Hand-over from my visit to a supplier who sells axes from a catalogue to builders of small gantries and transfer stations. They want a belt-driven linear slide, sold as a pair, one long and one short: 300 pairs a year. Their customers lose too much time building such axes themselves.

**Duty**
- 80 kg on each carriage, horizontal, centre of gravity up to 100 mm above the mounting face and 50 mm off centre either way.
- Working stroke at least 1,250 mm (long) and 500 mm (short), at 1.2 m/s over the whole of it.
- Return to a position within 0.2 mm.
- 10,000 km before bearings or guides need changing.
- Indoors, dry, 5 to 40 °C.

**Room**
- Bays 2,050 and 1,200 mm long, motors included; slides at most 215 mm wide and 115 mm high. Motors may stick out sideways.
- At most 55 kg for the pair.

**It must fit**
- Machine bed: M6 screws, two rows 72 mm apart, 200 mm pitch.
- Tool plate: two rows 176 mm apart, each with an 8 mm dowel in the middle and M8 at 35 and 70 mm either side.
- Motor: the customer's 750 W servo with 5:1 reducer, 30 N m peak at the slide. 19 mm coupling, 6 mm key. Adapter: four M5 on a 70 mm circle or four M4 on 56 mm, with two 5 mm dowels 52 mm apart.
- Limit sensors on M4 square nuts, placed anywhere along either side.
- Threads at both ends for covers that customers add later.

Motor, sensors, cables and guards are the customer's.

**Money and maker**
Factory cost of 900 euros a pair, with tooling under 6,000 euros. The maker is a small machining shop. It can't cut teeth on round work, and one fitter assembles everything.

---

**1. What the motor and the load do to each other**

A 35-tooth, 5 mm pitch drive pulley has a pitch radius of 27.85 mm, so 30 N m gives 30 / 0.02785 = 1,077 N. With about 3 kg of carriage, 83 kg accelerates at 13 m/s². One turn moves the carriage 175 mm, so 1.2 m/s needs 411 rpm at the shaft.

**2. Stroke with room to brake**

Stopping from 1.2 m/s at peak thrust takes 1.2² / (2 x 13) = 55 mm. The carriages therefore get 1,422 and 652 mm between stops: 86 and 76 mm beyond the working stroke at each end. With a 180 mm carriage, 15 mm stops at both ends and 78 mm for the idler, the bases are 1,710 and 940 mm long.

**3. Two rails, not one**

A load 50 mm off centre makes 785 N x 50 mm = 39 N m of roll. One central 20 mm rail would take that across its own width, at about 1,960 N. Two rails 117 mm apart take it with 335 N. I buy size 20 low rails and four ball blocks, 98 mm apart along the travel.

The worst block carries 204 N of weight, 647 N from acceleration, 168 and 200 N from the two offsets and 265 N sideways, about 1,480 N together. At C = 10.3 kN that is (10,300 / 1,480)³ x 50 km, or about 17,000 km, even if every metre ran at peak.

**4. One hollow section for both bases**

Milling the channel from 186 x 65 bar starts with 32.6 kg/m. An extrusion in 6063-T6 weighs 9.0 kg/m. The same section without its voids would weigh 14.6 kg/m and bring the pair to about 62 kg, over the limit. One die serves both lengths, which suits the tooling money.

Solid webs between the voids take the bed screws and the idler's feet. The rail seats are milled after extrusion. One rail lies against a shoulder. The other has 0.3 mm of clearance there and is set parallel to the first. Slots in both flanks take the sensor nuts, which enter through gaps in the far end plate.

**5. The belt runs through the carriage**

A cover added later must pass between the carriage's deck and the tool plate, so ridges 17 mm high carry the plate and the carriage is 38 mm high in all. Lying wholly above the belt, it would start at about 80 mm instead of 62 and reach 118 mm, over the 115 allowed. So the upper run passes through the carriage's thickness and the top stays at 100 mm.

The belt is open-ended, 40 mm wide polyurethane with steel cords. Eight teeth of each end bear on a grooved land under a screwed clamp, and the tails lie in a pocket under the deck. At most 2,180 N pulls on one end, or 272 N a tooth. Both are still to be checked against the belt maker's limits.

**6. Pulley sizes and pretension**

- A 40-tooth drive pulley with the same upper run would hang 8 mm lower. The belt clears the channel floor by only 3 mm.
- A 30-tooth one would raise the peak thrust to 1,257 N, and the pretension and bearing loads with it.
- The idler has 30 teeth. With its buffers squeezed 12 mm, the carriage stops 28.75 mm from the idler's axis. The idler's 53 mm flanges then clear its lower edge by 3.3 mm; the drive pulley's 61 mm flanges, on an axis 50 mm up, would leave only 0.7 mm. The idler's axis stands 4 mm higher, so the upper run is level.

Pretension is 1,100 N a run, 2% above peak thrust, so no run goes slack at the temperature it is set at. The base shrinks and grows more than the steel cords, so the pretension at 5 and 40 °C has to be worked out from the belt's stiffness, and the setting raised if a run would go slack in the cold. As set now, the pull on either pulley is 2,200 N at rest and at most about 3,280 N.

**7. A drive end with its shaft across**

A motor in line with the travel needs a bevel gear and about 250 mm more length. That makes 2,077 and 1,307 mm, too long for both bays. The shaft therefore lies across, in a milled box 95 mm long. The box is the same left and right, so the motor can go on either side.

Two 6004 bearings (C 9.4 kN) carry the shaft. The C45 shaft sees about 25 MPa of shear at the input keyway under 30 N m. The pulley is pressed on with 0.04 mm of interference and also keyed, so reversing causes no lost motion. The belt pulls the box against its plate, so the screws don't carry that pull.

**8. An idler that sets the tension**

Two blocks on the channel floor hold a standing axle in slots with 12 mm of adjustment. M6 jack screws push on flats of the axle. The pulley turns on two 6202 bearings (C 7.65 kN). At a constant 1,640 N each they last (7,650 / 1,640)³ million turns x 0.15 m, about 15,000 km; at pretension alone, 50,000 km.

Their outer rings are to be pressed into the pulley with retaining compound, which isn't in the model yet. At the loose end of its tolerance a dry seat would grip by only 0.006 mm, and the aluminium hub loses about 0.010 mm at 45 °C, so the ring could creep. Each ring bonds on 35 mm x π x 10.4 mm, about 1,140 mm². Even if all 1,640 N pulled along the seat, that would be 1.4 N/mm². I specify a compound rated at 15 N/mm² or more; if aluminium halved that, it would still be five times the pull.

**9. Stops for a slow run-in only**

Two urethane pads at the drive end give 8 mm and two buffers at the idler end give 12 mm. They are meant for 80 kg arriving at 0.8 m/s, or 27 J. Their force curve must show, before release, that they absorb this with the motor still pushing. Full speed brings 60 J, so limit switches must brake the load first. If a switch or the drive fails, the stops don't protect against a full-speed crash, and a load torn loose could hit someone. Guards are the customer's, so the manual that goes with each pair must state the 0.8 m/s limit, demand limit switches that brake the load before it reaches the stops, and demand guards strong enough to stop such a load. It isn't written and the supplier hasn't agreed to it, so this hazard stays open.

**Making, at 300 pairs a year**

- Bases: extruded, sawn, seats and ends milled, drilled, anodised.
- Plates, boxes, carriages, clamps and idler blocks: milled from 6061-T6, anodised. No castings, because their tooling wouldn't pay back.
- Pulleys: turned from bought toothed bar, since the shop can't cut the teeth. Flanges are turned and held by a rolled lip.
- Shafts and axles: C45, turned, milled and ground. Idler spacers: turned steel.
- Sensor target on the long carriage: laser-cut stainless sheet.
- Bought: rails, blocks, belts, bearings, circlips, keys, dowels, screws, nuts, nipples, pads and buffers.

**Assembly and service**

1. Screw down the datum rail, then set the second parallel to it. Press the dowels into the base.
2. Roll the pulleys' lips over their flanges. Fit the bore circlips in the box, put the pulley in, press the keyed shaft through it, then fit the bearings and the shaft circlips.
3. Screw the box to its plate on the bench, add the pads, and fit this drive end to the base.
4. Slide on the ball blocks from the far end.
5. Fit the idler pulley's circlips, press its bearings in with retaining compound and let it cure. Build the idler between its blocks, lower it onto its dowels and screw it down. Fit the end plate.
6. Screw the carriage to the blocks, datum side first.
7. Thread and clamp the belt, tension it, check its tracking and lock the nuts.

Grease the blocks through their angled nipples with the carriage away from the ends. A hex key reaches the drive plate's upper screw just past the shaft's end, so the motor adapter must come off first. The product has no cables or hoses.

**Check against the brief**

- 80 kg at the stated offsets: met by the guides, 1.5 kN on the worst block against C 10.3 kN.
- Stroke at 1.2 m/s: met, 1,250 and 500 mm with at least 76 mm to stop in.
- Repeatability of 0.2 mm: to be tested.
- 10,000 km: met by calculation; the idler bearings are lowest at 15,000 km. Belt life is to be tested.
- 5 to 40 °C: to be tested cold and warm. The belt's pretension at both limits is still to be worked out. The idler's bearing seats could lose their grip at 45 °C, so the outer rings are to be bonded in; by calculation the bond sees at most 1.4 N/mm² of its rated 15.
- Size: met, 1,827 and 1,057 mm long (bays 2,050 and 1,200), 190 wide (limit 215), 100 high (limit 115).
- Mass: met by estimate, 47.4 kg of 55.
- Bed, tool plate, motor and sensor fits: met. Bed M6, 72 x 200 mm; tool rows 176 mm apart, 8 mm dowels, M8 at 35 and 70 mm; shaft 19 mm, key 6 mm; adapter M5 on 70 mm and M4 on 56 mm, dowels 52 mm apart; full-length slots for M4 square nuts.
- Cover threads: met, on the box and the end plate.
- Cost and tooling: not costed; quotes must be set against 900 and 6,000 euros before release. One extrusion die and the parts shared by both lengths serve them.
- One fitter for 300 pairs a year: not shown; a timed trial build must settle it.

Trade-offs I accept:

- With the stops fully squeezed, the outer wipers run 4.5 mm past the rails' ends.
- Only the ball blocks' wipers and seals and the bearings' shields keep dust out.
- The belt can be driven backward, so upright use needs a motor brake.
- The last bed screws lie 270 and 300 mm from the idler end, because the next pair would fall under the idler blocks.
- The tool threads leave 2.5 mm of wall in the carriage's ridges.
- Worn idler bearings come out of their bonded seats only with heat.

design.py (build123d, millimetres) builds the pieces and their assembly, and ends with product, the parts list, where each made piece names the folder of its shop programs. Its other words: bodies: what moves as one, the first standing still; flexible: thin and springy; show: about six seconds of the product at work; stands: false if it is held, hung or bolted down; mounted: what a wall, door or bench holds; carries: the load of its use; yearly: how many are made in a year; spec: the ratings, loads, sizes and flows of such a product; tools: tool points with their payload. Part 1 of 2:

FILE: design.py
"""Twin-rail belt-driven linear slide modules with bare input shafts: a long and a short one, which differ in base, rails, belt and a sensor target."""
import math

from build123d import *


# In a module, x runs across, y along the travel from the base's drive end, z up from the underside.
LONG = {"name": "long", "base": 1710, "rail": 1600, "first_screw": 33, "rail_screws": 27, "fixings": 8, "belt_teeth": 719, "carriage": 802, "at": (0, 0, 0), "turn": 0}
SHORT = {"name": "short", "base": 940, "rail": 830, "first_screw": 28, "rail_screws": 14, "fixings": 4, "belt_teeth": 411, "carriage": 105, "at": (-208, 249, 0), "turn": 1.1}
MODULES = (LONG, SHORT)

# ISO metric coarse threads and ISO 4762 cap screws
PITCH = {3: 0.5, 4: 0.7, 5: 0.8, 6: 1, 8: 1.25}
TAP_DRILL = {3: 2.5, 4: 3.3, 5: 4.2, 6: 5, 8: 6.8}
CLEAR = {3: 3.4, 4: 4.5, 5: 5.5, 6: 6.6}
COUNTERBORE = {4: 7.5, 5: 9.5, 6: 11}
HEAD = {3: 5.5, 4: 7, 5: 8.5, 6: 10}
HEX_KEY = {3: 2.5, 4: 3, 5: 4, 6: 5}
RUN_OUT = 3  # pitches of drilled hole under a blind thread
LEAD_IN = 0.3
REAM_STOCK, REAM_RUN_OUT = 0.2, 1
DOWEL_D, DOWEL_L, DOWEL_IN, DOWEL_HOLE = 5, 12, 6, 6.5  # ISO 2338 m6
DOWEL_SEAT = DOWEL_D - 0.02  # P7 where a dowel is pressed in, H7 in the piece that it locates
DOWEL_SLOT = (DOWEL_D + 0.8, DOWEL_D + 0.02)  # the second dowel of base and box stands in a slot of the plate, which takes up the error of pitch

# Base
BASE_W, BASE_H = 186, 65
BEVEL_W, BEVEL_H = 3, 8
WALL_X, WALL_STEP_X, WALL_STEP_Z = 84.5, 81, (56, 52)
WALL_GROOVE_Z = 48
SHELF_Z, SEAT_Z, FLOOR_Z = 37, 34, 18
SIDE_GROOVES_Z, GROOVE_W, GROOVE_DEEP = (19.5, 39.5, 43.5), 2, 0.8
T_SLOT_Z, T_SLOT_MOUTH, T_SLOT_LIP = 32.5, 4.5, 1.8
T_SLOT_W, T_SLOT_DEEP = 7.5, 2.7  # takes DIN 562 M4 square nuts
SKIN, CORNER_R, VOID_R = 4.5, 0.5, 1.5
MID_VOID_X = (2, 29)
SEAT_VOID_Z = 24
SIDE_VOID = [(45, SKIN), (79.5, SKIN), (79.5, 15), (88, 15), (88, 24), (84, 24), (84, 32.5), (72, 32.5), (67, SEAT_VOID_Z), (53, SEAT_VOID_Z), (53, FLOOR_Z - SKIN), (45, FLOOR_Z - SKIN)]
SEAT_FLOAT = 0.3  # the second rail is set parallel to the first, clear of its shoulder
FIXING_X, FIXING_Y, FIXING_PITCH, FIXING_SINK = 36, 40, 200, 6.5  # M6 into the machine's bed
END_SCREW_X, END_SCREW_Z, END_SCREW_SINK, END_THREAD = 85.5, (9, 42), 6.5, 14
END_DOWEL_Z = 29  # under the rails

# Profile rails, size 20, and their low blocks (EG20 series)
RAIL_X, RAIL_Y, RAIL_W, RAIL_H, RAIL_WAIST = 58.5, 18, 20, 15.5, 15
RAIL_PITCH, RAIL_HOLE, RAIL_SINK = 60, 6, 8.5
BLOCK_W, BLOCK_H, BLOCK_GAP, BLOCK_L, BLOCK_BODY, BLOCK_SEAL = 42, 28, 6, 69, 48, 1.5
BLOCK_HOLES, BLOCK_THREAD, BLOCK_Y, BLOCK_PLAY = 32, 7, 49, 0.05
NIPPLE_Z, NIPPLE_THREAD, NIPPLE_PITCH = 22, 5.5, 0.75
NIPPLE_AF, NIPPLE_BODY, NIPPLE_BEND, NIPPLE_REACH, NIPPLE_LEAN = 9, 10, 7.5, 13.3, 45  # DIN 71412 B: the head leaves the thread's axis at NIPPLE_BEND
NEAR_NIPPLE_RISE = 40  # the near heads lean to the left and this far up: a 15 mm coupler clears carriage, rail, wall and belt
FAR_NIPPLE_RISE = 90  # the far heads lean straight up, and pass outside the idler blocks

# End plates
PLATE_T, PLATE_H, PLATE_TOP_X = 11, 95, 45
SHOULDER_X, SHOULDER_Z, NOTCH_R = 78, 86, 4.5
WINDOW_W, WINDOW_Z, WINDOW_R = 48, (18, 83), 5.5
COVER_HOLE_PLACES = [(23, 79), (46, 71)]
NUT_GAP_W, NUT_GAP_DEEP, NUT_GAP_R = 8, 6.5, 2.2  # the side slots run out through the far plate, where the sensors' nuts slide in
PAD_X, PAD_Z, PAD_W, PAD_H, PAD_T = 31, 73, 13, 22, 15
PAD_SINK = 12  # a pad gives 8 before its screw's head meets the carriage's solid face
NIPPLE_ROOM_D, NIPPLE_ROOM_DEEP = 24, 5.5  # in the drive plate, for the near nipples while the pads are squeezed

# Drive box, about the shaft's axis
BOX_W, BOX_L, BOX_H, BOX_R = 88, 95, 90, 4
SHAFT_Y, SHAFT_Z = -PLATE_T - BOX_L / 2, 50
POCKET_W, POCKET_L, POCKET_R = 53, 85, 9
RECESS_W, RECESS_L, RECESS_DEEP, RECESS_R = 72, 87, 2.5, 3.5
LID_HOLES, LID_THREAD = (63, 50), 8
ADAPTER_HOLES = [(5, 70, 4, 45), (4, 56, 4, 45)]  # thread, pitch circle, count, first angle
ADAPTER_THREAD = 8
ADAPTER_DOWELS = (52, 2, 90)  # 5 H7 for ISO 2338 pins, which centre the motor's adapter on the shaft
BOX_SCREW_X, BOX_SCREW_Z, BOX_SCREW_SINK, BOX_THREAD, BOX_DOWEL_Z = 35, (26, 60), 6.5, 13.5, 43

# Bearings (bore, outside, width, inner ring's outside, ball) and circlips (groove diameter, groove width, thickness, lug, width, plier hole, gap)
DRIVE_BEARING = (20, 42, 12, 27, 6.35)  # 6004, shielded: C 9.4 kN at 1100 N lasts 110,000 km
IDLER_BEARING = (15, 35, 11, 21.4, 5.95)
SHAFT_CLIP = (19, 1.3, 1.2, 4, 2.6, 2, 3.6)  # DIN 471 20 x 1.2
BOX_CLIP = (44.5, 1.85, 1.75, 5.9, 4.1, 2.5, 7.1)  # DIN 472 42 x 1.75
IDLER_CLIP = (37, 1.6, 1.5, 5.4, 3.4, 2.5, 6.8)  # DIN 472 35 x 1.5
BORE_CHAMFER, RING_GAP = 0.5, 0.05
# Only the ring that turns under the belt's pull is pressed; the standing ring slides, so each bearing keeps its clearance.
JOURNAL_FIT, BOX_BORE = 0.01, DRIVE_BEARING[1]  # drive: shaft k5, box H7
AXLE_PLAY, IDLER_BORE = 0.01, IDLER_BEARING[1] - 0.04  # idler: axle g6, pulley P7, so that the thin aluminium hub still grips when warm
DRIVE_BEARING_X = BOX_W / 2 - DRIVE_BEARING[2]  # the inner faces, which stop on the bore circlips
IDLER_BEARING_X = 11.5  # likewise

# Belt, HTD 5M
BELT_PITCH, BELT_W, BELT_BACK, BELT_LAND = 5, 40, 1.17, 0.57
BELT_TOOTH = [(0.55, 2), (1.2, 1.4), (1.48, 0)]  # half a tooth: from its middle, below the land
BELT_SQUEEZE = 0.3  # of its back under a clamp: more than the 0.2 that its thickness may stray

# Pulleys, HTD 5M, with staked flanges
DRIVE_TEETH, IDLER_TEETH = 35, 30
DRIVE_R, IDLER_R = DRIVE_TEETH * BELT_PITCH / math.tau, IDLER_TEETH * BELT_PITCH / math.tau
LEAD = DRIVE_TEETH * BELT_PITCH  # travel for one turn of the shaft
TOOTH_GAP_W, TOOTH_GAP_DEEP, TOOTH_TIP_R = 3.2, 2.2, 0.45
PULLEY_FACE, FLANGE_T, FLANGE_RIM, FLANGE_FLARE = 42, 1.5, 0.9, 3
LIP_T, LIP_OVER, LIP_IN = 0.5, 0.8, 1  # the lip that is rolled over a flange
PULLEY_L = PULLEY_FACE + 2 * (FLANGE_T + LIP_T)
DRIVE_FLANGE_D, IDLER_FLANGE_D = 61, 53
DRIVE_SPIGOT, IDLER_SPIGOT, SPIGOT_PLAY = 46, 40, 0.04

# Drive shaft
SHAFT_OUT, SHAFT_TAIL, SHAFT_CHAMFER = 38, 4, 1
INPUT_D, END_PLAY = 19, 0.02  # 19 h7, for the coupling of a 750 W servo or its reducer
SEAT_D, SEAT_FIT, COLLAR_D = 24, 0.04, 27  # H7/s6: the pulley is pressed up to the collar, and its grip alone carries twice the peak torque
PILOT_D = 23.9  # leads the seat into the pulley, and is the blind-side bearing's shoulder
PULLEY_KEY, INPUT_KEY = (8, 7, 50), (6, 6, 25)  # DIN 6885 A: width, height, length
KEY_SHAFT, KEY_HUB = {8: 4, 6: 3.5}, 3.3  # the keyways' depths
KEY_FIT = 0.02  # P9 in the shaft
PULLEY_KEY_X, INPUT_KEY_X = -5, 65  # the pulley's key enters the hub before the seat grips
KEY_TEETH = 22  # tooth gaps from the top of the pulley round to the keys

# Idler: axle and blocks, about the middle of a block's front face
IDLER_Z = SHAFT_Z + DRIVE_R - IDLER_R  # the upper run is level
BRACKET_X, BRACKET_W, BRACKET_BACK = 38, 20, 78  # the front face lies BRACKET_BACK from the end plate
BRACKET_TOP, BRACKET_TOP_L, BRACKET_L, BRACKET_REAR_Z = 80, 46, 62, 70
FOOT_Z, FOOT_Y, FOOT_R = 39, (-22, 77), 4.5
FOOT_SCREW_Y, FOOT_SINK, FOOT_THREAD, BRACKET_DOWEL_Y = (-11, 69.5), 7, 12.5, 30
AXLE_SLOT_Y, AXLE_SLOT_W = (20, 32), 12.1  # 12 of adjustment
SPARE_HOLE_Z, BUFFER_THREAD = 71, 12
AXLE_L, AXLE_END_D, AXLE_FLAT, AXLE_FLAT_L = 95, 12, 5, 16
IDLER_SPACER_D, SPACER_PLAY, IDLER_FLOAT = 20, 0.1, 0.3  # the float, a side, outlasts the blocks' places
AXLE_SHOULDER_X = BRACKET_X - BRACKET_W / 2 - IDLER_FLOAT
IDLER_SPACER_L = AXLE_SHOULDER_X - IDLER_BEARING_X - IDLER_BEARING[2]
JACK_L, NUT_T, NUT_AF = 30, 3, 10  # M6 jack screws with thin lock nuts set 1100 N a run, over the peak thrust

# Carriage, about its middle
CARRIAGE_W, CARRIAGE_L = 190, 180
UNDER_Z, WING_Z, DECK_Z, TOP_Z = SEAT_Z + BLOCK_H, 71, 83, 100
UNDER_X, RIDGE_X = 81, 81.5
DATUM_X = RAIL_X - BLOCK_W / 2 - DOWEL_D / 2  # two dowels, which the blocks of the first rail lie against
BLOCK_SCREW_SINK = 7
TOOL_X, TOOL_PITCH, TOOL_THREAD, TOOL_DOWEL, TOOL_DOWEL_DEEP = 88, 35, 16, 8, 12
FLAG_HOLES_Y, FLAG_HOLE_Z, FLAG_THREAD = (-10, 10), 78, 7
TARGET_X, TARGET_Z, TARGET_W, TARGET_H, TARGET_T, TARGET_R = 64.5, 73.5, 9, 21, 1.5, 1
BUFFER_Z, BUFFER_D, BUFFER_TIP, BUFFER_H, BUFFER_STUD = 69.5, 15, 13, 15, 10  # they give 12 before anything else touches

# Belt clamps and their pockets
CLAMP_W, CLAMP_L, CLAMP_R, CLAMP_PLAY = 63, 42, 3, 0.5
CLAMP_Z = (75, 83.5)
CLAMP_HOLES, CLAMP_SINK, CLAMP_THREAD = (52, 30), 4.3, 9.5
CLAMP_Y = CARRIAGE_L / 2 - CLAMP_L / 2
BELT_Z = SHAFT_Z + DRIVE_R  # the upper run's pitch line
CLAMP_CHANNEL_W, CLAMP_CHANNEL_Z = BELT_W + 1, BELT_Z + BELT_BACK - BELT_SQUEEZE
GRIP_TEETH, GRIP_L = 8, 37  # as many teeth as a stock 5M clamp plate of this length takes; the last bears on the land's end
GRIP_GAP_R, GRIP_EDGE, GRIP_RUN_OUT = 1.5, 0.4, 3  # the gaps have the pulleys' sizes, with edges broken for the teeth's roots
GRIP_Y = [CARRIAGE_L / 2 - (k + 0.5) * BELT_PITCH for k in range(GRIP_TEETH)]
TAIL_POCKET, TAIL_POCKET_R, TAIL_POCKET_Z = (50, 100), 4.5, 79.5  # room under the deck for the belt's two tails

SIDES = (-1, 1)
DOWN = (Align.CENTER, Align.CENTER, Align.MAX)
UP = (Align.CENTER, Align.CENTER, Align.MIN)


def idler_y(module):
    """The idler stands where the loop is a whole number of belt teeth long."""
    return SHAFT_Y + (module["belt_teeth"] * BELT_PITCH - math.pi * (DRIVE_R + IDLER_R)) / 2


def rail_screws(module):
    return [(s * RAIL_X, module["first_screw"] + k * RAIL_PITCH) for s in SIDES for k in range(module["rail_screws"])]


def fixings(module):
    return [(s * FIXING_X, FIXING_Y + k * FIXING_PITCH) for s in SIDES for k in range(module["fixings"])]


def bracket_points(module, along):
    return [(s * BRACKET_X, module["base"] - BRACKET_BACK + y) for s in SIDES for y in along]


END_SCREWS = [(s * END_SCREW_X, z) for s in SIDES for z in END_SCREW_Z]
END_DOWELS = [(s * RAIL_X, END_DOWEL_Z) for s in SIDES]
BOX_SCREWS = [(s * BOX_SCREW_X, z) for s in SIDES for z in BOX_SCREW_Z]
BOX_DOWELS = [(s * BOX_SCREW_X, BOX_DOWEL_Z) for s in SIDES]
PADS = [(s * PAD_X, PAD_Z) for s in SIDES]
COVER_HOLES = [(s * x, z) for x, z in COVER_HOLE_PLACES for s in SIDES]
BLOCKS = [(s * RAIL_X, e * BLOCK_Y) for s in SIDES for e in SIDES]
NIPPLE_ROOMS = [(s * RAIL_X, SEAT_Z + NIPPLE_Z) for s in SIDES]
BLOCK_SCREWS = [(x + s * BLOCK_HOLES / 2, y + e * BLOCK_HOLES / 2) for x, y in BLOCKS for s in SIDES for e in SIDES]
CLAMP_SCREWS = [(s * CLAMP_HOLES[0] / 2, end * CLAMP_Y + e * CLAMP_HOLES[1] / 2) for end in SIDES for s in SIDES for e in SIDES]
TOOL_SCREWS = [(s * TOOL_X, k * TOOL_PITCH) for s in SIDES for k in (-2, -1, 1, 2)]
BUFFERS = [(s * BRACKET_X, BUFFER_Z) for s in SIDES]
TOOL_DOWELS = [(s * TOOL_X, 0) for s in SIDES]
DATUM_DOWELS = [(DATUM_X, e * BLOCK_Y) for e in SIDES]


def facing(point, way):
    """A place whose z axis points that way."""
    return Plane(origin=point, z_dir=way).location


def on_face(points, y, way):
    """Places at (x, z) on a face across the travel that looks toward way."""
    return [facing((x, y, z), (0, way, 0)) for x, z in points]


def on_top(points, z):
    return [Pos(x, y, z) for x, y in points]


def tapped(d, depth, blind=True):
    Cylinder(d / 2, depth, align=DOWN, mode=Mode.SUBTRACT)
    if blind:
        Cylinder(TAP_DRILL[d] / 2, depth + RUN_OUT * PITCH[d], align=DOWN, mode=Mode.SUBTRACT)


def counterbored(d, sink, depth):
    Cylinder(COUNTERBORE[d] / 2, sink, align=DOWN, mode=Mode.SUBTRACT)
    Cylinder(CLEAR[d] / 2, depth, align=DOWN, mode=Mode.SUBTRACT)


def reamed(d, depth, to_floor=False):
    Cylinder((round(d) - REAM_STOCK) / 2, depth + REAM_RUN_OUT, align=DOWN, mode=Mode.SUBTRACT)
    Cylinder(d / 2, depth + REAM_RUN_OUT * to_floor, align=DOWN, mode=Mode.SUBTRACT)
    Cone(d / 2, d / 2 + LEAD_IN, LEAD_IN, align=DOWN, mode=Mode.SUBTRACT)


def both_sides(half):
    """An outline from its right half."""
    return half + [(-x, *rest) for x, *rest in reversed(half)]


def turned(profile):
    """A solid of revolution about z from (radius, z) corners."""
    with BuildPart() as piece:
        with BuildSketch(Plane.XZ):
            Polygon(*profile, align=None)
        revolve(axis=Axis.Z)
    return piece.part


# ---------------------------------------------------------------- base

def base_section(stock=0):
    """The extrusion's section; stock is left on the rail seats and their shoulders."""
    side, lip = BASE_W / 2, BASE_W / 2 - T_SLOT_LIP

    def groove(z):
        return [(side, z - GROOVE_W / 2), (side - GROOVE_DEEP, z), (side, z + GROOVE_W / 2)]

    def half(shoulder):
        slot = [(side, -T_SLOT_MOUTH / 2), (lip, -T_SLOT_MOUTH / 2), (lip, -T_SLOT_W / 2), (lip - T_SLOT_DEEP, -T_SLOT_W / 2)]
        return [(side - BEVEL_W, 0), (side, BEVEL_H), *groove(SIDE_GROOVES_Z[0]),
                *[(x, T_SLOT_Z + z) for x, z in slot], *[(x, T_SLOT_Z - z) for x, z in reversed(slot)],
                *groove(SIDE_GROOVES_Z[1]), *groove(SIDE_GROOVES_Z[2]),
                (side, BASE_H - BEVEL_H), (side - BEVEL_W, BASE_H), (WALL_X, BASE_H), (WALL_X, WALL_STEP_Z[0]), (WALL_STEP_X, WALL_STEP_Z[1]),
                (WALL_STEP_X, WALL_GROOVE_Z + GROOVE_W / 2), (WALL_STEP_X + GROOVE_DEEP, WALL_GROOVE_Z), (WALL_STEP_X, WALL_GROOVE_Z - GROOVE_W / 2),
                (WALL_STEP_X, SHELF_Z), (shoulder, SHELF_Z), (shoulder, SEAT_Z + stock), (RAIL_X - RAIL_W / 2, SEAT_Z + stock), (RAIL_X - RAIL_W / 2, FLOOR_Z)]

    datum = RAIL_X + RAIL_W / 2 - stock
    with BuildSketch() as voids:
        Polygon(*SIDE_VOID, align=None)
        with Locations((sum(MID_VOID_X) / 2, FLOOR_Z / 2)):
            Rectangle(MID_VOID_X[1] - MID_VOID_X[0], FLOOR_Z - 2 * SKIN)
        fillet(voids.vertices(), VOID_R)
        mirror(about=Plane.YZ)
    with BuildSketch() as section:
        Polygon(*half(datum), *[(-x, z) for x, z in reversed(half(datum + (0 if stock else SEAT_FLOAT)))], align=None)
        fillet(section.vertices().filter_by(lambda v: v.Y in (0, FLOOR_Z, BASE_H) or abs(abs(v.X) - WALL_STEP_X) < 0.01 and v.Y == SHELF_Z), CORNER_R)
        add(voids.sketch, mode=Mode.SUBTRACT)
    return section.sketch


def base(module):
    length = module["base"]
    with BuildPart() as body:
        extrude(Plane.XZ * base_section(), amount=length, dir=(0, 1, 0))
        with Locations(on_top(rail_screws(module), SEAT_Z)):
            tapped(5, SEAT_Z - SEAT_VOID_Z, blind=False)
        with Locations(on_top(fixings(module), FLOOR_Z)):
            counterbored(6, FIXING_SINK, FLOOR_Z)
        with Locations(on_top(bracket_points(module, FOOT_SCREW_Y), FLOOR_Z)):
            tapped(6, FOOT_THREAD)
        with Locations(on_top(bracket_points(module, [BRACKET_DOWEL_Y]), FLOOR_Z)):
            reamed(DOWEL_SEAT, DOWEL_HOLE, to_floor=True)
        with Locations(on_face(END_SCREWS, 0, -1) + on_face(END_SCREWS, length, 1)):
            tapped(5, END_THREAD)
        with Locations(on_face(END_DOWELS, 0, -1) + on_face(END_DOWELS, length, 1)):
            reamed(DOWEL_SEAT, DOWEL_HOLE, to_floor=True)
    return body.part


def make_long_base():
    return base(LONG)


def make_short_base():
    return base(SHORT)


# ---------------------------------------------------------------- end plates: the face on the base at y = 0, the outside toward -y

PLATE_OUTLINE = both_sides([(BASE_W / 2 - BEVEL_W, 0), (BASE_W / 2, BEVEL_H), (BASE_W / 2, BASE_H - BEVEL_H), (BASE_W / 2 - BEVEL_W, BASE_H),
                            (SHOULDER_X, BASE_H), (SHOULDER_X, SHOULDER_Z), (PLATE_TOP_X, PLATE_H)])


def plate_blank():
    with BuildPart() as plate:
        with BuildSketch(Plane.XZ) as outline:
            Polygon(*PLATE_OUTLINE, align=None)
            fillet(outline.vertices().filter_by(lambda v: math.dist((abs(v.X), v.Y), (SHOULDER_X, BASE_H)) < 0.01), NOTCH_R)
        extrude(amount=PLATE_T)
        with Locations(on_face(END_SCREWS, -PLATE_T, -1)):
            counterbored(5, END_SCREW_SINK, PLATE_T)
        with Locations(on_face(END_DOWELS[:1], 0, 1)):
            reamed(DOWEL_D, DOWEL_HOLE)
        with BuildSketch(Plane.XZ):
            with Locations(END_DOWELS[1]):
                SlotOverall(*DOWEL_SLOT)
        extrude(amount=DOWEL_HOLE, mode=Mode.SUBTRACT)
    return plate.part


def make_drive_plate():
    with BuildPart() as plate:
        add(plate_blank())
        with BuildSketch(Plane.XZ):
            with Locations((0, sum(WINDOW_Z) / 2)):
                RectangleRounded(WINDOW_W, WINDOW_Z[1] - WINDOW_Z[0], WINDOW_R)
        extrude(amount=PLATE_T, mode=Mode.SUBTRACT)
        with Locations(on_face(BOX_SCREWS, 0, 1)):
            counterbored(6, BOX_SCREW_SINK, PLATE_T)
        with Locations(on_face(BOX_DOWELS[:1], -PLATE_T, -1)):
            reamed(DOWEL_D, PLATE_T)
        with BuildSketch(Plane.XZ):
            with Locations(BOX_DOWELS[1]):
                SlotOverall(*DOWEL_SLOT)
        extrude(amount=PLATE_T, mode=Mode.SUBTRACT)
        chamfer(plate.edges(Select.LAST).group_by(Axis.Y)[0], LEAD_IN)
        with Locations(on_face(PADS, 0, 1)):
            tapped(4, PLATE_T, blind=False)
        with Locations(on_face(NIPPLE_ROOMS, 0, 1)):
            Cylinder(NIPPLE_ROOM_D / 2, NIPPLE_ROOM_DEEP, align=DOWN, mode=Mode.SUBTRACT)
    return plate.part


def make_end_plate():
    with BuildPart() as plate:
        add(plate_blank())
        with BuildSketch(Plane.XZ):
            with Locations([(s * BASE_W / 2, T_SLOT_Z) for s in SIDES]):
                RectangleRounded(2 * NUT_GAP_DEEP, NUT_GAP_W, NUT_GAP_R)
        extrude(amount=PLATE_T, mode=Mode.SUBTRACT)
        with Locations(on_face(COVER_HOLES, 0, 1)):
            tapped(4, PLATE_T, blind=False)
    return plate.part


# ---------------------------------------------------------------- drive end

def adapter_points(circle, count, first):
    return [(circle / 2 * math.cos(a), circle / 2 * math.sin(a)) for a in (math.radians(first + 360 * k / count) for k in range(count))]


def make_drive_box():
    bore, rear = BOX_BORE, BOX_L / 2
    with BuildPart() as box:
        Box(BOX_W, BOX_L, BOX_H)
        fillet(box.edges().filter_by(Axis.Z).group_by(Axis.Y)[0], BOX_R)
        with BuildSketch():  # the pulley's pocket, open toward the drive plate
            with Locations((0, rear)):
                RectangleRounded(POCKET_W, 2 * POCKET_L, POCKET_R)
        extrude(amount=BOX_H / 2, both=True, mode=Mode.SUBTRACT)
        for s in SIDES:
            with BuildSketch(Plane.XY.offset(s * BOX_H / 2)):
                with Locations((0, rear)):
                    RectangleRounded(RECESS_W, 2 * RECESS_L, RECESS_R)
            extrude(amount=-s * RECESS_DEEP, mode=Mode.SUBTRACT)
            with Locations([facing((a * LID_HOLES[0] / 2, b * LID_HOLES[1] / 2, s * (BOX_H / 2 - RECESS_DEEP)), (0, 0, s)) for a in SIDES for b in SIDES]):
                tapped(4, LID_THREAD)
            with Locations(facing((s * BOX_W / 2, 0, 0), (s, 0, 0))):
                Cylinder(bore / 2, BOX_W / 2, align=DOWN, mode=Mode.SUBTRACT)
                Cone(bore / 2, bore / 2 + BORE_CHAMFER, BORE_CHAMFER, align=DOWN, mode=Mode.SUBTRACT)
            with Locations(facing((s * DRIVE_BEARING_X, 0, 0), (s, 0, 0))):
                Cylinder(BOX_CLIP[0] / 2, BOX_CLIP[1], align=DOWN, mode=Mode.SUBTRACT)
            for d, *pattern in ADAPTER_HOLES:
                with Locations([facing((s * BOX_W / 2, y, z), (s, 0, 0)) for y, z in adapter_points(*pattern)]):
                    tapped(d, ADAPTER_THREAD)
            with Locations([facing((s * BOX_W / 2, y, z), (s, 0, 0)) for y, z in adapter_points(*ADAPTER_DOWELS)]):
                reamed(DOWEL_D, DOWEL_HOLE)
        with Locations(on_face([(x, z - SHAFT_Z) for x, z in BOX_SCREWS], rear, 1)):
            tapped(6, BOX_THREAD)
        with Locations(on_face([(x, z - SHAFT_Z) for x, z in BOX_DOWELS], rear, 1)):
            reamed(DOWEL_SEAT, DOWEL_HOLE)
    return box.part


def shaft_profile(stock=0):
    """(radius, z) from the tail to the input end, z = 0 in the pulley's middle; stock is left for grinding."""
    journal, seat, end = (DRIVE_BEARING[0] + JOURNAL_FIT) / 2 + stock, (SEAT_D + SEAT_FIT) / 2 + stock, (INPUT_D - END_PLAY) / 2 + stock
    wall, inner, groove, slot = BOX_W / 2, DRIVE_BEARING_X, SHAFT_CLIP[0] / 2, SHAFT_CLIP[1]
    tail, tip, c = -wall - SHAFT_TAIL, wall + SHAFT_OUT, SHAFT_CHAMFER
    return [(journal - c, tail), (journal, tail + c), (journal, -wall - slot), (groove, -wall - slot), (groove, -wall), (journal, -wall), (journal, -inner),
            (PILOT_D / 2 - LEAD_IN, -inner), (PILOT_D / 2, -inner + LEAD_IN), (PILOT_D / 2, -PULLEY_L / 2 - c), (seat, -PULLEY_L / 2),
            (seat, PULLEY_L / 2), (COLLAR_D / 2, PULLEY_L / 2), (COLLAR_D / 2, inner), (journal, inner), (journal, wall),
            (groove, wall), (groove, wall + slot), (journal, wall + slot), (journal, -tail - c), (end, -tail), (end, tip - c), (end - c, tip)]


KEYWAYS = [(middle, length, width - KEY_FIT, d / 2 - KEY_SHAFT[width], d / 2)  # middle, length, width, floor, top
           for middle, d, (width, _, length) in ((PULLEY_KEY_X, SEAT_D, PULLEY_KEY), (INPUT_KEY_X, INPUT_D, INPUT_KEY))]


def make_drive_shaft():
    profile = shaft_profile()
    with BuildPart() as shaft:
        add(turned([(0, profile[0][1]), *profile, (0, profile[-1][1])]))
        for middle, length, width, floor, _ in KEYWAYS:
            with BuildSketch(Plane.YZ.offset(floor)):
                with Locations((0, middle)):
                    SlotOverall(length, width, rotation=90)
            extrude(amount=width, mode=Mode.SUBTRACT)
    return shaft.part


def pulley_section(teeth):
    """Toothed bar stock, with a gap on the x axis."""
    outside = teeth * BELT_PITCH / math.tau - BELT_LAND
    with BuildSketch() as section:
        Circle(outside)
        with PolarLocations(outside - TOOTH_GAP_DEEP, teeth):
            SlotOverall(4 * TOOTH_GAP_DEEP, TOOTH_GAP_W, align=(Align.MIN, Align.CENTER), mode=Mode.SUBTRACT)
        fillet(section.vertices().filter_by(lambda v: math.hypot(v.X, v.Y) > outside - 0.01), TOOTH_TIP_R)
    return section.sketch


def lip_height(spigot):
    """How high the lip is turned, so that rolling it over gives its shape as set."""
    r = (spigot - SPIGOT_PLAY) / 2
    return LIP_T * ((r + LIP_OVER) ** 2 - (r - LIP_IN) ** 2) / (r**2 - (r - LIP_IN) ** 2)


def pulley(teeth, spigot, bore, staked):
    r, seat = (spigot - SPIGOT_PLAY) / 2, PULLEY_FACE / 2 + FLANGE_T
    with BuildPart() as body:
        extrude(pulley_section(teeth), amount=PULLEY_FACE / 2, both=True)
        Cylinder(r, 2 * seat)
        Cylinder(r - LIP_IN, PULLEY_L)
        with BuildSketch(Plane.XY.offset(seat)):
            Circle(r + LIP_OVER if staked else r)
            Circle(r - LIP_IN, mode=Mode.SUBTRACT)
        extrude(amount=LIP_T if staked else lip_height(spigot))
        Cylinder(bore / 2, PULLEY_L, mode=Mode.SUBTRACT)
        with Locations((0, 0, PULLEY_L / 2)):
            Cone(bore / 2, bore / 2 + BORE_CHAMFER, BORE_CHAMFER, align=DOWN, mode=Mode.SUBTRACT)
        split(bisect_by=Plane.XY)
        mirror(about=Plane.XY)
    return body.part


def make_drive_pulley(staked=True):
    with BuildPart() as body:
        add(pulley(DRIVE_TEETH, DRIVE_SPIGOT, SEAT_D, staked))
        Box(SEAT_D / 2 + KEY_HUB, PULLEY_KEY[0], PULLEY_L, align=(Align.MIN, Align.CENTER, Align.CENTER), mode=Mode.SUBTRACT)
    return body.part


def make_idler_pulley(staked=True):
    with BuildPart() as body:
        add(pulley(IDLER_TEETH, IDLER_SPIGOT, IDLER_BORE, staked))
        with Locations([(0, 0, s * (IDLER_BEARING_X - IDLER_CLIP[1] / 2)) for s in SIDES]):
            Cylinder(IDLER_CLIP[0] / 2, IDLER_CLIP[1], mode=Mode.SUBTRACT)
    return body.part


def flange_profile(bore, outside):
    """The belt's side lies on z = 0 and flares toward the rim."""
    return [(bore / 2, 0), (outside / 2 - FLANGE_FLARE, 0), (outside / 2, FLANGE_T - FLANGE_RIM), (outside / 2, FLANGE_T), (bore / 2, FLANGE_T)]


def make_drive_flange():
    return turned(flange_profile(DRIVE_SPIGOT, DRIVE_FLANGE_D))


def make_idler_flange():
    return turned(flange_profile(IDLER_SPIGOT, IDLER_FLANGE_D))


# ---------------------------------------------------------------- idler end

def axle_profile(stock=0):
    """(radius, z) from the middle to one end; stock is left for grinding."""
    journal, end, tip, c = (IDLER_BEARING[0] - AXLE_PLAY) / 2 + stock, (AXLE_END_D - END_PLAY) / 2, AXLE_L / 2, BORE_CHAMFER
    return [(journal, 0), (journal, AXLE_SHOULDER_X - c), (journal - c, AXLE_SHOULDER_X), (end, AXLE_SHOULDER_X), (end, tip - c), (end - c, tip)]


def make_idler_axle():
    with BuildPart() as axle:
        add(turned([(0, 0), *axle_profile(), (0, AXLE_L / 2)]))
        with Locations((AXLE_FLAT, 0, AXLE_L / 2)):  # the flat for a jack screw
            Box(AXLE_END_D, AXLE_END_D, AXLE_FLAT_L, align=(Align.MIN, Align.CENTER, Align.MAX), mode=Mode.SUBTRACT)
        mirror(about=Plane.XY)
    return axle.part


def make_idler_spacer():
    with BuildPart() as ring:
        Cylinder(IDLER_SPACER_D / 2, IDLER_SPACER_L, align=UP)
        Hole((IDLER_BEARING[0] + SPACER_PLAY) / 2)
        chamfer(ring.edges().filter_by(GeomType.CIRCLE).group_by(Axis.Z)[-1], LEAD_IN)
    return ring.part


BRACKET_OUTLINE = [(FOOT_Y[0], FLOOR_Z), (FOOT_Y[1], FLOOR_Z), (FOOT_Y[1], FOOT_Z), (BRACKET_L, FOOT_Z), (BRACKET_L, BRACKET_REAR_Z),
                   (BRACKET_TOP_L, BRACKET_TOP), (0, BRACKET_TOP), (0, FOOT_Z), (FOOT_Y[0], FOOT_Z)]
FOOT_ROOTS = [(0, FOOT_Z), (BRACKET_L, FOOT_Z)]


def make_idler_block():
    with BuildPart() as block:
        with BuildSketch(Plane.YZ) as outline:
            Polygon(*BRACKET_OUTLINE, align=None)
            fillet(outline.vertices().filter_by(lambda v: min(math.dist((v.X, v.Y), root) for root in FOOT_ROOTS) < 0.01), FOOT_R)
            with Locations((sum(AXLE_SLOT_Y) / 2, IDLER_Z)):
                SlotCenterToCenter(AXLE_SLOT_Y[1] - AXLE_SLOT_Y[0], AXLE_SLOT_W, mode=Mode.SUBTRACT)
        extrude(amount=BRACKET_W / 2, both=True)
        chamfer([edge for side in block.faces().filter_by(Axis.X) for edge in side.inner_wires()[0].edges()], LEAD_IN)
        with Locations(on_top([(0, y) for y in FOOT_SCREW_Y], FOOT_Z + FOOT_R)):
            counterbored(6, FOOT_R + FOOT_SINK, FOOT_R + FOOT_Z - FLOOR_Z)
        with Locations(facing((0, BRACKET_DOWEL_Y, FLOOR_Z), (0, 0, -1))):
            reamed(DOWEL_D, DOWEL_HOLE, to_floor=True)
        with Locations(on_face([(0, IDLER_Z)], 0, -1)):
            tapped(6, AXLE_SLOT_Y[0], blind=False)
        with Locations(on_face([(0, SPARE_HOLE_Z)], 0, -1)):
            tapped(4, BUFFER_THREAD)
    return block.part


# ---------------------------------------------------------------- carriage

CARRIAGE_SECTION = both_sides([(UNDER_X, UNDER_Z), (UNDER_X, WING_Z), (CARRIAGE_W / 2, WING_Z), (CARRIAGE_W / 2, TOP_Z), (RIDGE_X, TOP_Z), (RIDGE_X, DECK_Z)])
GRIP_Z = BELT_Z - BELT_LAND
CLAMP_POCKET = (CLAMP_W + 2 * CLAMP_PLAY, CLAMP_L + CLAMP_PLAY, CLAMP_R + CLAMP_PLAY)  # width, length, corner radius


def make_carriage():
    width, length, corner = CLAMP_POCKET
    with BuildPart() as carriage:
        with BuildSketch(Plane.XZ):
            Polygon(*CARRIAGE_SECTION, align=None)
        extrude(amount=CARRIAGE_L / 2, both=True)
        with BuildSketch(Plane.XY.offset(CLAMP_Z[0])):
            with GridLocations(1, CARRIAGE_L, 1, 2):
                RectangleRounded(width, 2 * length, corner)
        extrude(amount=DECK_Z - CLAMP_Z[0], mode=Mode.SUBTRACT)
        with Locations((0, 0, CLAMP_Z[0])):  # the lands that the belt lies on, between the clamps' legs
            with GridLocations(1, CARRIAGE_L - GRIP_L, 1, 2):
                Box(BELT_W, GRIP_L, GRIP_Z - CLAMP_Z[0], align=UP)
        with BuildSketch(Plane.XY.offset(TAIL_POCKET_Z)):
            RectangleRounded(*TAIL_POCKET, TAIL_POCKET_R)
        extrude(amount=-TAIL_POCKET_Z, mode=Mode.SUBTRACT)
        with BuildSketch(Plane.YZ):  # gaps for the belt's teeth, run out into the trenches
            with Locations([(e * y, GRIP_Z) for e in SIDES for y in GRIP_Y]):
                RectangleRounded(TOOTH_GAP_W, 2 * TOOTH_GAP_DEEP, GRIP_GAP_R)
                RegularPolygon(TOOTH_GAP_W / 2 + GRIP_EDGE, 4)
        extrude(amount=BELT_W / 2 + GRIP_RUN_OUT, both=True, mode=Mode.SUBTRACT)
        with Locations(on_top(BLOCK_SCREWS, DECK_Z)):
            counterbored(5, BLOCK_SCREW_SINK, DECK_Z - UNDER_Z)
        with Locations(on_top(CLAMP_SCREWS, CLAMP_Z[0])):
            tapped(4, CLAMP_THREAD)
        with Locations(on_top(TOOL_SCREWS, TOP_Z)):
            tapped(8, TOOL_THREAD)
        with Locations(on_top(TOOL_DOWELS, TOP_Z)):
            reamed(TOOL_DOWEL, TOOL_DOWEL_DEEP)
        with Locations([facing((x, y, UNDER_Z), (0, 0, -1)) for x, y in DATUM_DOWELS]):
            reamed(DOWEL_SEAT, DOWEL_HOLE)
        with Locations([facing((CARRIAGE_W / 2, y, FLAG_HOLE_Z), (1, 0, 0)) for y in FLAG_HOLES_Y] + on_face([(TARGET_X, TARGET_Z)], -CARRIAGE_L / 2, -1)):
            tapped(3, FLAG_THREAD)
        with Locations(on_face(BUFFERS, CARRIAGE_L / 2, 1)):
            tapped(4, BUFFER_THREAD)
    return carriage.part


def make_belt_clamp():
    """Its legs stand on z = 0; the belt comes in from -y."""
    height = CLAMP_Z[1] - CLAMP_Z[0]
    with BuildPart() as clamp:
        with BuildSketch() as outline:
            Rectangle(CLAMP_W, CLAMP_L)
            fillet(outline.vertices().group_by(Axis.Y)[-1], CLAMP_R)
        extrude(amount=height)
        Box(CLAMP_CHANNEL_W, CLAMP_L, CLAMP_CHANNEL_Z - CLAMP_Z[0], align=UP, mode=Mode.SUBTRACT)
        with Locations((0, 0, height)):
            with GridLocations(*CLAMP_HOLES, 2, 2):
                counterbored(4, CLAMP_SINK, height)
    return clamp.part


def make_sensor_target():
    with BuildPart() as target:
        with BuildSketch():
            RectangleRounded(TARGET_W, TARGET_H, TARGET_R)
            Circle(CLEAR[3] / 2, mode=Mode.SUBTRACT)
        extrude(amount=TARGET_T)
    return target.part


# ---------------------------------------------------------------- bought parts

def rail_section(play=0):
    w, n, h = RAIL_W / 2 + play, RAIL_WAIST / 2 + play, RAIL_H + play
    with BuildSketch(Plane.XZ) as section:
        Polygon(*both_sides([(w, 0), (w, 5), (n, 7), (n, 9), (w, 11.5 - play), (w, h - 1), (w - 1, h)]), align=None)
    return section.sketch


def rail(module):
    with BuildPart() as bar:
        extrude(rail_section(), amount=module["rail"], dir=(0, 1, 0))
        with Locations([(0, y - RAIL_Y, RAIL_H) for x, y in rail_screws(module) if x > 0]):
            CounterBoreHole(RAIL_HOLE / 2, COUNTERBORE[5] / 2, RAIL_SINK, RAIL_H)
    return bar.part


def make_long_rail():
    return rail(LONG)


def make_short_rail():
    return rail(SHORT)


def make_guide_block():
    with BuildPart() as block:
        with Locations((0, 0, BLOCK_H)):
            Box(BLOCK_W, BLOCK_BODY, BLOCK_H - BLOCK_GAP - BLOCK_SEAL, align=DOWN)
        chamfer(block.edges().filter_by(Axis.Y).group_by(Axis.Z)[-1], LEAD_IN)
        extrude(rail_section(BLOCK_PLAY), amount=BLOCK_L, both=True, mode=Mode.SUBTRACT)
        with Locations((0, 0, BLOCK_H)):
            with GridLocations(BLOCK_HOLES, BLOCK_HOLES, 2, 2):
                tapped(5, BLOCK_THREAD, blind=False)
    return block.part


def make_block_caps():
    """A block's two ball returns with their wipers, and the bottom seals between them; the grease port is at -y."""
    with BuildPart() as caps:
        with Locations((0, 0, BLOCK_GAP)):
            Box(BLOCK_W - 1, BLOCK_L, BLOCK_H - BLOCK_GAP - 0.5, align=UP)
        chamfer(caps.edges().filter_by(Axis.Y).group_by(Axis.Z)[-1], 1)
        with Locations((0, 0, BLOCK_GAP + BLOCK_SEAL)):
            Box(BLOCK_W, BLOCK_BODY, BLOCK_H, align=UP, mode=Mode.SUBTRACT)
        extrude(rail_section(2 * BLOCK_PLAY), amount=BLOCK_L, both=True, mode=Mode.SUBTRACT)
        with Locations(on_face([(0, NIPPLE_Z)], -BLOCK_L / 2, -1)):
            tapped(6, NIPPLE_THREAD + 2, blind=False)
    return caps.part


def make_grease_nipple():
    """M6 x 0.75, 45 degrees: the head leans toward +x."""
    head = Plane.XZ.rotated((0, NIPPLE_LEAN, 0))
    head.origin = (0, 0, NIPPLE_BEND)
    cone = [(3, 7.5), (2.45, 6.1), (2.45, 4.7), (3.25, 3.7), (3.25, 2.6), (1.6, 0), (0, 0)]  # DIN 71412 head: radius, distance from the tip
    with BuildPart() as nipple:
        Cylinder(3, NIPPLE_THREAD, align=DOWN)
        with BuildSketch():
            RegularPolygon(NIPPLE_AF / 2, 6, major_radius=False, rotation=30)
        extrude(amount=NIPPLE_BODY)
        with BuildSketch(head):
            Polygon((0, 0), (3, 0), *[(r, NIPPLE_REACH - back) for r, back in cone], align=None)
        revolve(axis=Axis(head.origin, head.y_dir))
    return nipple.part


def belt_point(module, s, h):
    """(y, z) at s along the loop from the top of the drive pulley, upper run first, and h outside the pitch line."""
    run = idler_y(module) - SHAFT_Y
    slope = 2 * math.atan((DRIVE_R - IDLER_R) / run)
    idler_wrap = IDLER_R * (math.pi - slope)
    s %= module["belt_teeth"] * BELT_PITCH
    if s < run:
        return SHAFT_Y + s, BELT_Z + h
    if s < run + idler_wrap:
        a = (s - run) / IDLER_R
        return SHAFT_Y + run + (IDLER_R + h) * math.sin(a), IDLER_Z + (IDLER_R + h) * math.cos(a)
    back = s - run - idler_wrap
    if back < run:
        return SHAFT_Y + run + (IDLER_R + h) * math.sin(slope) - back * math.cos(slope), IDLER_Z - (IDLER_R + h) * math.cos(slope) - back * math.sin(slope)
    a = math.pi - slope + (back - run) / DRIVE_R
    return SHAFT_Y + (DRIVE_R + h) * math.sin(a), SHAFT_Z + (DRIVE_R + h) * math.cos(a)


def belt(module):
    # Cut from the roll: its tails pass the clamps and butt under the deck. The butt isn't drawn
    loop, run = module["belt_teeth"] * BELT_PITCH, idler_y(module) - SHAFT_Y
    lower = run + IDLER_R * (math.pi - 2 * math.atan((DRIVE_R - IDLER_R) / run))
    first = module["carriage"] + GRIP_Y[0] - SHAFT_Y
    tooth = [(-u, deep) for u, deep in reversed(BELT_TOOTH)] + BELT_TOOTH
    toothed = [(-BELT_W / 2, *belt_point(module, first + k * BELT_PITCH + u, -BELT_LAND - deep)) for k in range(module["belt_teeth"]) for u, deep in tooth]
    corners = [belt_point(module, s, BELT_BACK) for s in (0, run, (run + lower) / 2, lower, lower + run, (lower + run + loop) / 2)]
    with BuildLine(Plane.YZ.offset(-BELT_W / 2)) as back:
        Line(corners[0], corners[1])
        ThreePointArc(corners[1:4])
        Line(corners[3], corners[4])
        ThreePointArc(corners[4], corners[5], corners[0])
    return Solid.extrude(Face(back.wire(), [Wire.make_polygon(toothed)]), (BELT_W, 0, 0))


def make_long_belt():
    return belt(LONG)


def make_short_belt():
    return belt(SHORT)


def inner_ring(bearing):
    bore, outside, width, land, ball = bearing
    with BuildPart() as ring:
        with BuildSketch(Plane.XZ):
            Polygon((bore / 2 + LEAD_IN, 0), (land / 2, 0), (land / 2, width), (bore / 2 + LEAD_IN, width), (bore / 2, width - LEAD_IN), (bore / 2, LEAD_IN), align=None)
            with Locations(((bore + outside) / 4, width / 2)):  # the raceway
                Circle(ball / 2 + RING_GAP, mode=Mode.SUBTRACT)
        revolve(axis=Axis.Z)
    return ring.part


def outer_ring(bearing):
    bore, outside, width, land, ball = bearing
    r, seal, lip = outside / 2, outside * 0.43, land / 2 + RING_GAP
    half = [(lip, 0.6), (seal - 1.5, 0.6), (seal - 1, 0.3), (seal - 0.5, 0.9), (seal, 0.9), (seal, 0), (r - LEAD_IN, 0), (r, LEAD_IN)]
    with BuildPart() as ring:
        with BuildSketch(Plane.XZ):
            Polygon(*half, *[(x, width - z) for x, z in reversed(half)], align=None)
            with Locations(((bore + outside) / 4, width / 2)):
                Circle(ball / 2)
        revolve(axis=Axis.Z)
    return ring.part


def shaft_circlip(clip):
    groove, _, thick, lug, wide, hole, gap = clip
    r, across = groove / 2, gap / 2 + hole
    with BuildPart() as ring:
        with BuildSketch():
            with Locations((0, 0.2 * wide)):
                Circle(r + 0.8 * wide)
            with Locations([(s * across, -0.6 * r) for s in SIDES]):
                Rectangle(2 * hole, r + lug, align=(Align.CENTER, Align.MAX))
            Circle(r + lug, mode=Mode.INTERSECT)
            Circle(r, mode=Mode.SUBTRACT)
            Rectangle(gap, r + 2 * lug, align=(Align.CENTER, Align.MAX), mode=Mode.SUBTRACT)
            with Locations([(s * across, -math.sqrt((r + lug - hole) ** 2 - across**2)) for s in SIDES]):
                Circle(hole / 2, mode=Mode.SUBTRACT)
        extrude(amount=thick)
    return ring.part


def bore_circlip(clip):
    groove, _, thick, lug, wide, hole, gap = clip
    r, across = groove / 2, gap / 2 + hole
    eyes = [(s * across, -math.sqrt((r - lug + hole) ** 2 - across**2)) for s in SIDES]
    with BuildPart() as ring:
        with BuildSketch():
            Circle(r)
            with Locations((0, -0.2 * wide)):
                Circle(r - 0.8 * wide, mode=Mode.SUBTRACT)
            with Locations(eyes):
                Circle(hole - 0.1)
                Circle(hole / 2, mode=Mode.SUBTRACT)
            Rectangle(gap, 2 * r, align=(Align.CENTER, Align.MAX), mode=Mode.SUBTRACT)
        extrude(amount=thick)
    return ring.part


def parallel_key(width, height, length):
    with BuildPart() as key:
        with BuildSketch():
            SlotOverall(length, width)
        extrude(amount=height)
        chamfer(key.edges().group_by(Axis.Z)[0] + key.edges().group_by(Axis.Z)[-1], LEAD_IN)
    return key.part


def cap_screw(d, length):
    with BuildPart() as screw:
        Cylinder(d / 2, length, align=DOWN)
        Cylinder(HEAD[d] / 2, d, align=UP)
        chamfer(screw.edges().group_by(Axis.Z)[0] + screw.edges().group_by(Axis.Z)[-1], d / 10)
        with BuildSketch(Plane.XY.offset(d)):
            RegularPolygon(HEX_KEY[d] / 2, 6, major_radius=False)
        extrude(amount=-0.55 * d, mode=Mode.SUBTRACT)
    return screw.part


def make_jack_screw():
    with BuildPart() as screw:
        Cylinder(3, JACK_L, align=DOWN)
        chamfer(screw.edges().group_by(Axis.Z)[0], 0.6)
        with BuildSketch():
            RegularPolygon(1.5, 6, major_radius=False)
        extrude(amount=-3.5, mode=Mode.SUBTRACT)
    return screw.part


def make_lock_nut():
    with BuildPart() as nut:
        with BuildSketch():
            RegularPolygon(NUT_AF / 2, 6, major_radius=False)
            Circle(3, mode=Mode.SUBTRACT)
        extrude(amount=NUT_T)
    return nut.part


def make_dowel():
    with BuildPart() as pin:
        Cylinder(DOWEL_D / 2, DOWEL_L, align=UP)
        chamfer(pin.edges().filter_by(GeomType.CIRCLE), 0.5)
    return pin.part


def make_stop_pad():
    with BuildPart() as pad:
        Box(PAD_W, PAD_H, PAD_T, align=UP)
        with Locations((0, 0, PAD_T)):
            counterbored(4, PAD_SINK, PAD_T)
    return pad.part


def make_buffer():
    with BuildPart() as buffer:
        Cone(BUFFER_D / 2, BUFFER_TIP / 2, BUFFER_H, align=UP)
        fillet(buffer.edges().group_by(Axis.Z)[-1], 0.6)
        Cylinder(2, BUFFER_STUD, align=DOWN)
    return buffer.part


# ---------------------------------------------------------------- where the copies stand

def across(y, z, turn):
    """A frame on an axis across the module: its z along +x, its x turned from straight up toward the drive end."""
    return Pos(0, y, z) * Rot(turn, 0, 0) * Plane(origin=(0, 0, 0), x_dir=(0, 0, 1), z_dir=(1, 0, 0)).location

def layout(module):
    """The places of each piece's copies in one module."""
    length, idler = module["base"], idler_y(module)
    tooth = module["carriage"] + GRIP_Y[0]  # the pulleys' gaps are turned to meet the belt's teeth
    shaft = across(SHAFT_Y, SHAFT_Z, KEY_TEETH * 360 / DRIVE_TEETH - math.degrees((tooth - SHAFT_Y) % BELT_PITCH / DRIVE_R))
    wheel = across(idler, IDLER_Z, -math.degrees((tooth - idler) % BELT_PITCH / IDLER_R))
    box, axle = across(SHAFT_Y, SHAFT_Z, 90), across(idler, IDLER_Z, 90)
    carriage = Pos(0, module["carriage"], 0)
    ends = [Rot(0, 0, 0), Rot(0, 0, 180)]
    blocks = [carriage * Pos(x, y, SEAT_Z) * ends[y > 0] for x, y in BLOCKS]
    front = length - BRACKET_BACK

    def pair(frame, distance):
        return [frame * Rot(flip, 0, 0) * Pos(0, 0, distance) for flip in (180, 0)]

    def riding(places):
        return [carriage * at for at in places]

    def nipple(block, y):
        rise = FAR_NIPPLE_RISE if y > 0 else NEAR_NIPPLE_RISE
        return block * Plane(origin=(0, -BLOCK_L / 2, NIPPLE_Z), x_dir=(-1, 0, 0), z_dir=(0, -1, 0)).location * Rot(0, 0, -rise)

    keys = [shaft * Plane(origin=(floor, 0, middle), x_dir=(0, 0, 1), z_dir=(1, 0, 0)).location for middle, _, _, floor, _ in KEYWAYS]
    own, first = module["name"].capitalize(), module is LONG
    return {
        f"{own} base": [Pos()],
        f"{own} rail": [Pos(s * RAIL_X, RAIL_Y, SEAT_Z) for s in SIDES],
        f"{own} belt": [Pos()],
        "Rail screw": on_top(rail_screws(module), SEAT_Z + RAIL_H - RAIL_SINK),
        "Drive plate": [Pos()],
        "End plate": [Pos(0, length, 0) * ends[1]],
        "Plate dowel": on_face(END_DOWELS, DOWEL_IN, -1) + on_face(END_DOWELS, length - DOWEL_IN, 1),
        "Plate screw": on_face(END_SCREWS, END_SCREW_SINK - PLATE_T, -1) + on_face(END_SCREWS, length + PLATE_T - END_SCREW_SINK, 1),
        "Drive box": [Pos(0, SHAFT_Y, SHAFT_Z)],
        "Box dowel": on_face(BOX_DOWELS, -PLATE_T + DOWEL_L - DOWEL_IN, -1),
        "Box screw": on_face(BOX_SCREWS, -BOX_SCREW_SINK, 1),
        "Stop pad": [Pos(x, 0, z) * Rot(-90, 0, 0) for x, z in PADS],
        "Pad screw": on_face(PADS, PAD_T - PAD_SINK, 1),
        "Box circlip": pair(box, DRIVE_BEARING_X - BOX_CLIP[2]),
        "Drive bearing outer": pair(box, DRIVE_BEARING_X),
        "Drive bearing inner": pair(shaft, DRIVE_BEARING_X),
        "Drive shaft": [shaft],
        "Drive pulley": [shaft],
        "Drive flange": pair(shaft, PULLEY_FACE / 2),
        "Pulley key": keys[:1],
        "Input key": keys[1:],
        "Shaft circlip": [at * Rot(0, 0, 90) for at in pair(shaft, BOX_W / 2)],
        "Idler block": [Pos(s * BRACKET_X, front, 0) for s in SIDES],
        "Idler dowel": on_top(bracket_points(module, [BRACKET_DOWEL_Y]), FLOOR_Z - DOWEL_IN),
        "Foot screw": on_top(bracket_points(module, FOOT_SCREW_Y), FOOT_Z - FOOT_SINK),
        "Jack screw": on_face([(s * BRACKET_X, IDLER_Z) for s in SIDES], idler - AXLE_FLAT - JACK_L, -1),
        "Lock nut": on_face([(s * BRACKET_X, IDLER_Z) for s in SIDES], front, -1),
        "Idler axle": [axle],
        "Idler spacer": pair(axle, IDLER_BEARING_X + IDLER_BEARING[2]),
        "Idler bearing inner": pair(axle, IDLER_BEARING_X),
        "Idler bearing outer": pair(wheel, IDLER_BEARING_X),
        "Idler pulley": [wheel],
        "Idler flange": pair(wheel, PULLEY_FACE / 2),
        "Idler circlip": pair(wheel, IDLER_BEARING_X - IDLER_CLIP[2]),
        "Guide block": blocks,
        "Block caps": blocks,
        "Grease nipple": [nipple(block, y) for block, (_, y) in zip(blocks, BLOCKS)],
        "Carriage": [carriage],
        "Datum dowel": riding(on_top(DATUM_DOWELS, UNDER_Z + DOWEL_IN - DOWEL_L)),
        "Carriage screw": riding(on_top(BLOCK_SCREWS, DECK_Z - BLOCK_SCREW_SINK)),
        "Belt clamp": riding([end * Pos(0, -CLAMP_Y, CLAMP_Z[0]) for end in ends]),
        "Clamp screw": riding(on_top(CLAMP_SCREWS, CLAMP_Z[1] - CLAMP_SINK)),
        "Buffer": riding(on_face(BUFFERS, CARRIAGE_L / 2, 1)),
        "Sensor target": riding([Pos(TARGET_X, -CARRIAGE_L / 2, TARGET_Z) * Rot(90, 0, 0)]) * first,
        "Target screw": riding(on_face([(TARGET_X, TARGET_Z)], -CARRIAGE_L / 2 - TARGET_T, -1)) * first,
    }


LAYOUTS = {module["name"]: layout(module) for module in MODULES}


def on_bench(module):
    return Pos(module["at"]) * Rot(0, 0, module["turn"])


def copies(name, piece):
    return [on_bench(module) * at * piece for module in MODULES for at in LAYOUTS[module["name"]].get(name, [])]


if __name__ == "__main__":
    m5x16, m4x12, dowel = cap_screw(5, 16), cap_screw(4, 12), make_dowel()
    assembly = Compound(children=[
        *copies("Long base", make_long_base()),  # Long base
        *copies("Short base", make_short_base()),  # Short base
        *copies("Long rail", make_long_rail()),  # Long rail
        *copies("Short rail", make_short_rail()),  # Short rail
        *copies("Long belt", make_long_belt()),  # Long belt
        *copies("Short belt", make_short_belt()),  # Short belt
        *copies("Rail screw", m5x16),  # Rail screw
        *copies("Drive plate", make_drive_plate()),  # Drive plate
        *copies("End plate", make_end_plate()),  # End plate
        *copies("Plate dowel", dowel),  # Plate dowel
        *copies("Plate screw", m5x16),  # Plate screw
        *copies("Drive box", make_drive_box()),  # Drive box
        *copies("Box dowel", dowel),  # Box dowel
        *copies("Box screw", cap_screw(6, 16)),  # Box screw
        *copies("Stop pad", make_stop_pad()),  # Stop pad
        *copies("Pad screw", m4x12),  # Pad screw
        *copies("Box circlip", bore_circlip(BOX_CLIP)),  # Box circlip
        *copies("Drive bearing outer", outer_ring(DRIVE_BEARING)),  # Drive bearing outer
        *copies("Drive bearing inner", inner_ring(DRIVE_BEARING)),  # Drive bearing inner
        *copies("Drive shaft", make_drive_shaft()),  # Drive shaft
        *copies("Drive pulley", make_drive_pulley()),  # Drive pulley
        *copies("Drive flange", make_drive_flange()),  # Drive flange
        *copies("Pulley key", parallel_key(*PULLEY_KEY)),  # Pulley key
        *copies("Input key", parallel_key(*INPUT_KEY)),  # Input key
        *copies("Shaft circlip", shaft_circlip(SHAFT_CLIP)),  # Shaft circlip
        *copies("Idler block", make_idler_block()),  # Idler block
        *copies("Idler dowel", dowel),  # Idler dowel
        *copies("Foot screw", cap_screw(6, 25)),  # Foot screw
        *copies("Jack screw", make_jack_screw()),  # Jack screw
        *copies("Lock nut", make_lock_nut()),  # Lock nut
        *copies("Idler axle", make_idler_axle()),  # Idler axle
        *copies("Idler spacer", make_idler_spacer()),  # Idler spacer
        *copies("Idler bearing inner", inner_ring(IDLER_BEARING)),  # Idler bearing inner
        *copies("Idler bearing outer", outer_ring(IDLER_BEARING)),  # Idler bearing outer
        *copies("Idler pulley", make_idler_pulley()),  # Idler pulley
        *copies("Idler flange", make_idler_flange()),  # Idler flange
        *copies("Idler circlip", bore_circlip(IDLER_CLIP)),  # Idler circlip
        *copies("Guide block", make_guide_block()),  # Guide block
        *copies("Block caps", make_block_caps()),  # Block caps
        *copies("Grease nipple", make_grease_nipple()),  # Grease nipple
        *copies("Carriage", make_carriage()),  # Carriage
        *copies("Datum dowel", dowel),  # Datum dowel
        *copies("Carriage screw", cap_screw(5, 20)),  # Carriage screw
        *copies("Belt clamp", make_belt_clamp()),  # Belt clamp
        *copies("Clamp screw", m4x12),  # Clamp screw
        *copies("Buffer", make_buffer()),  # Buffer
        *copies("Sensor target", make_sensor_target()),  # Sensor target
        *copies("Target screw", cap_screw(3, 6)),  # Target screw
    ])


# ---------------------------------------------------------------- the product

def names(module, *pieces):
    """The names of these pieces' copies in one module; the long module's are numbered first."""
    found = []
    for piece in pieces:
        before = len(LAYOUTS["long"].get(piece, [])) if module is SHORT else 0
        found += [f"{piece}-{before + k + 1}" for k in range(len(LAYOUTS[module["name"]][piece]))]
    return found


def point(module, *xyz):
    return [round(v, 3) for v in (on_bench(module) * Pos(*xyz)).position]


def way(module, *xyz):
    return [round(v, 6) for v in Vector(*xyz).rotate(Axis.Z, module["turn"])]


def travel(module):
    """From the stop pads to the buffers."""
    return [PAD_T + CARRIAGE_L / 2 - module["carriage"], module["base"] - BRACKET_BACK - BUFFER_H - CARRIAGE_L / 2 - module["carriage"]]


def shaft_angle(mm):
    """Degrees of the input shaft for this travel of the carriage."""
    return mm * 360 / LEAD
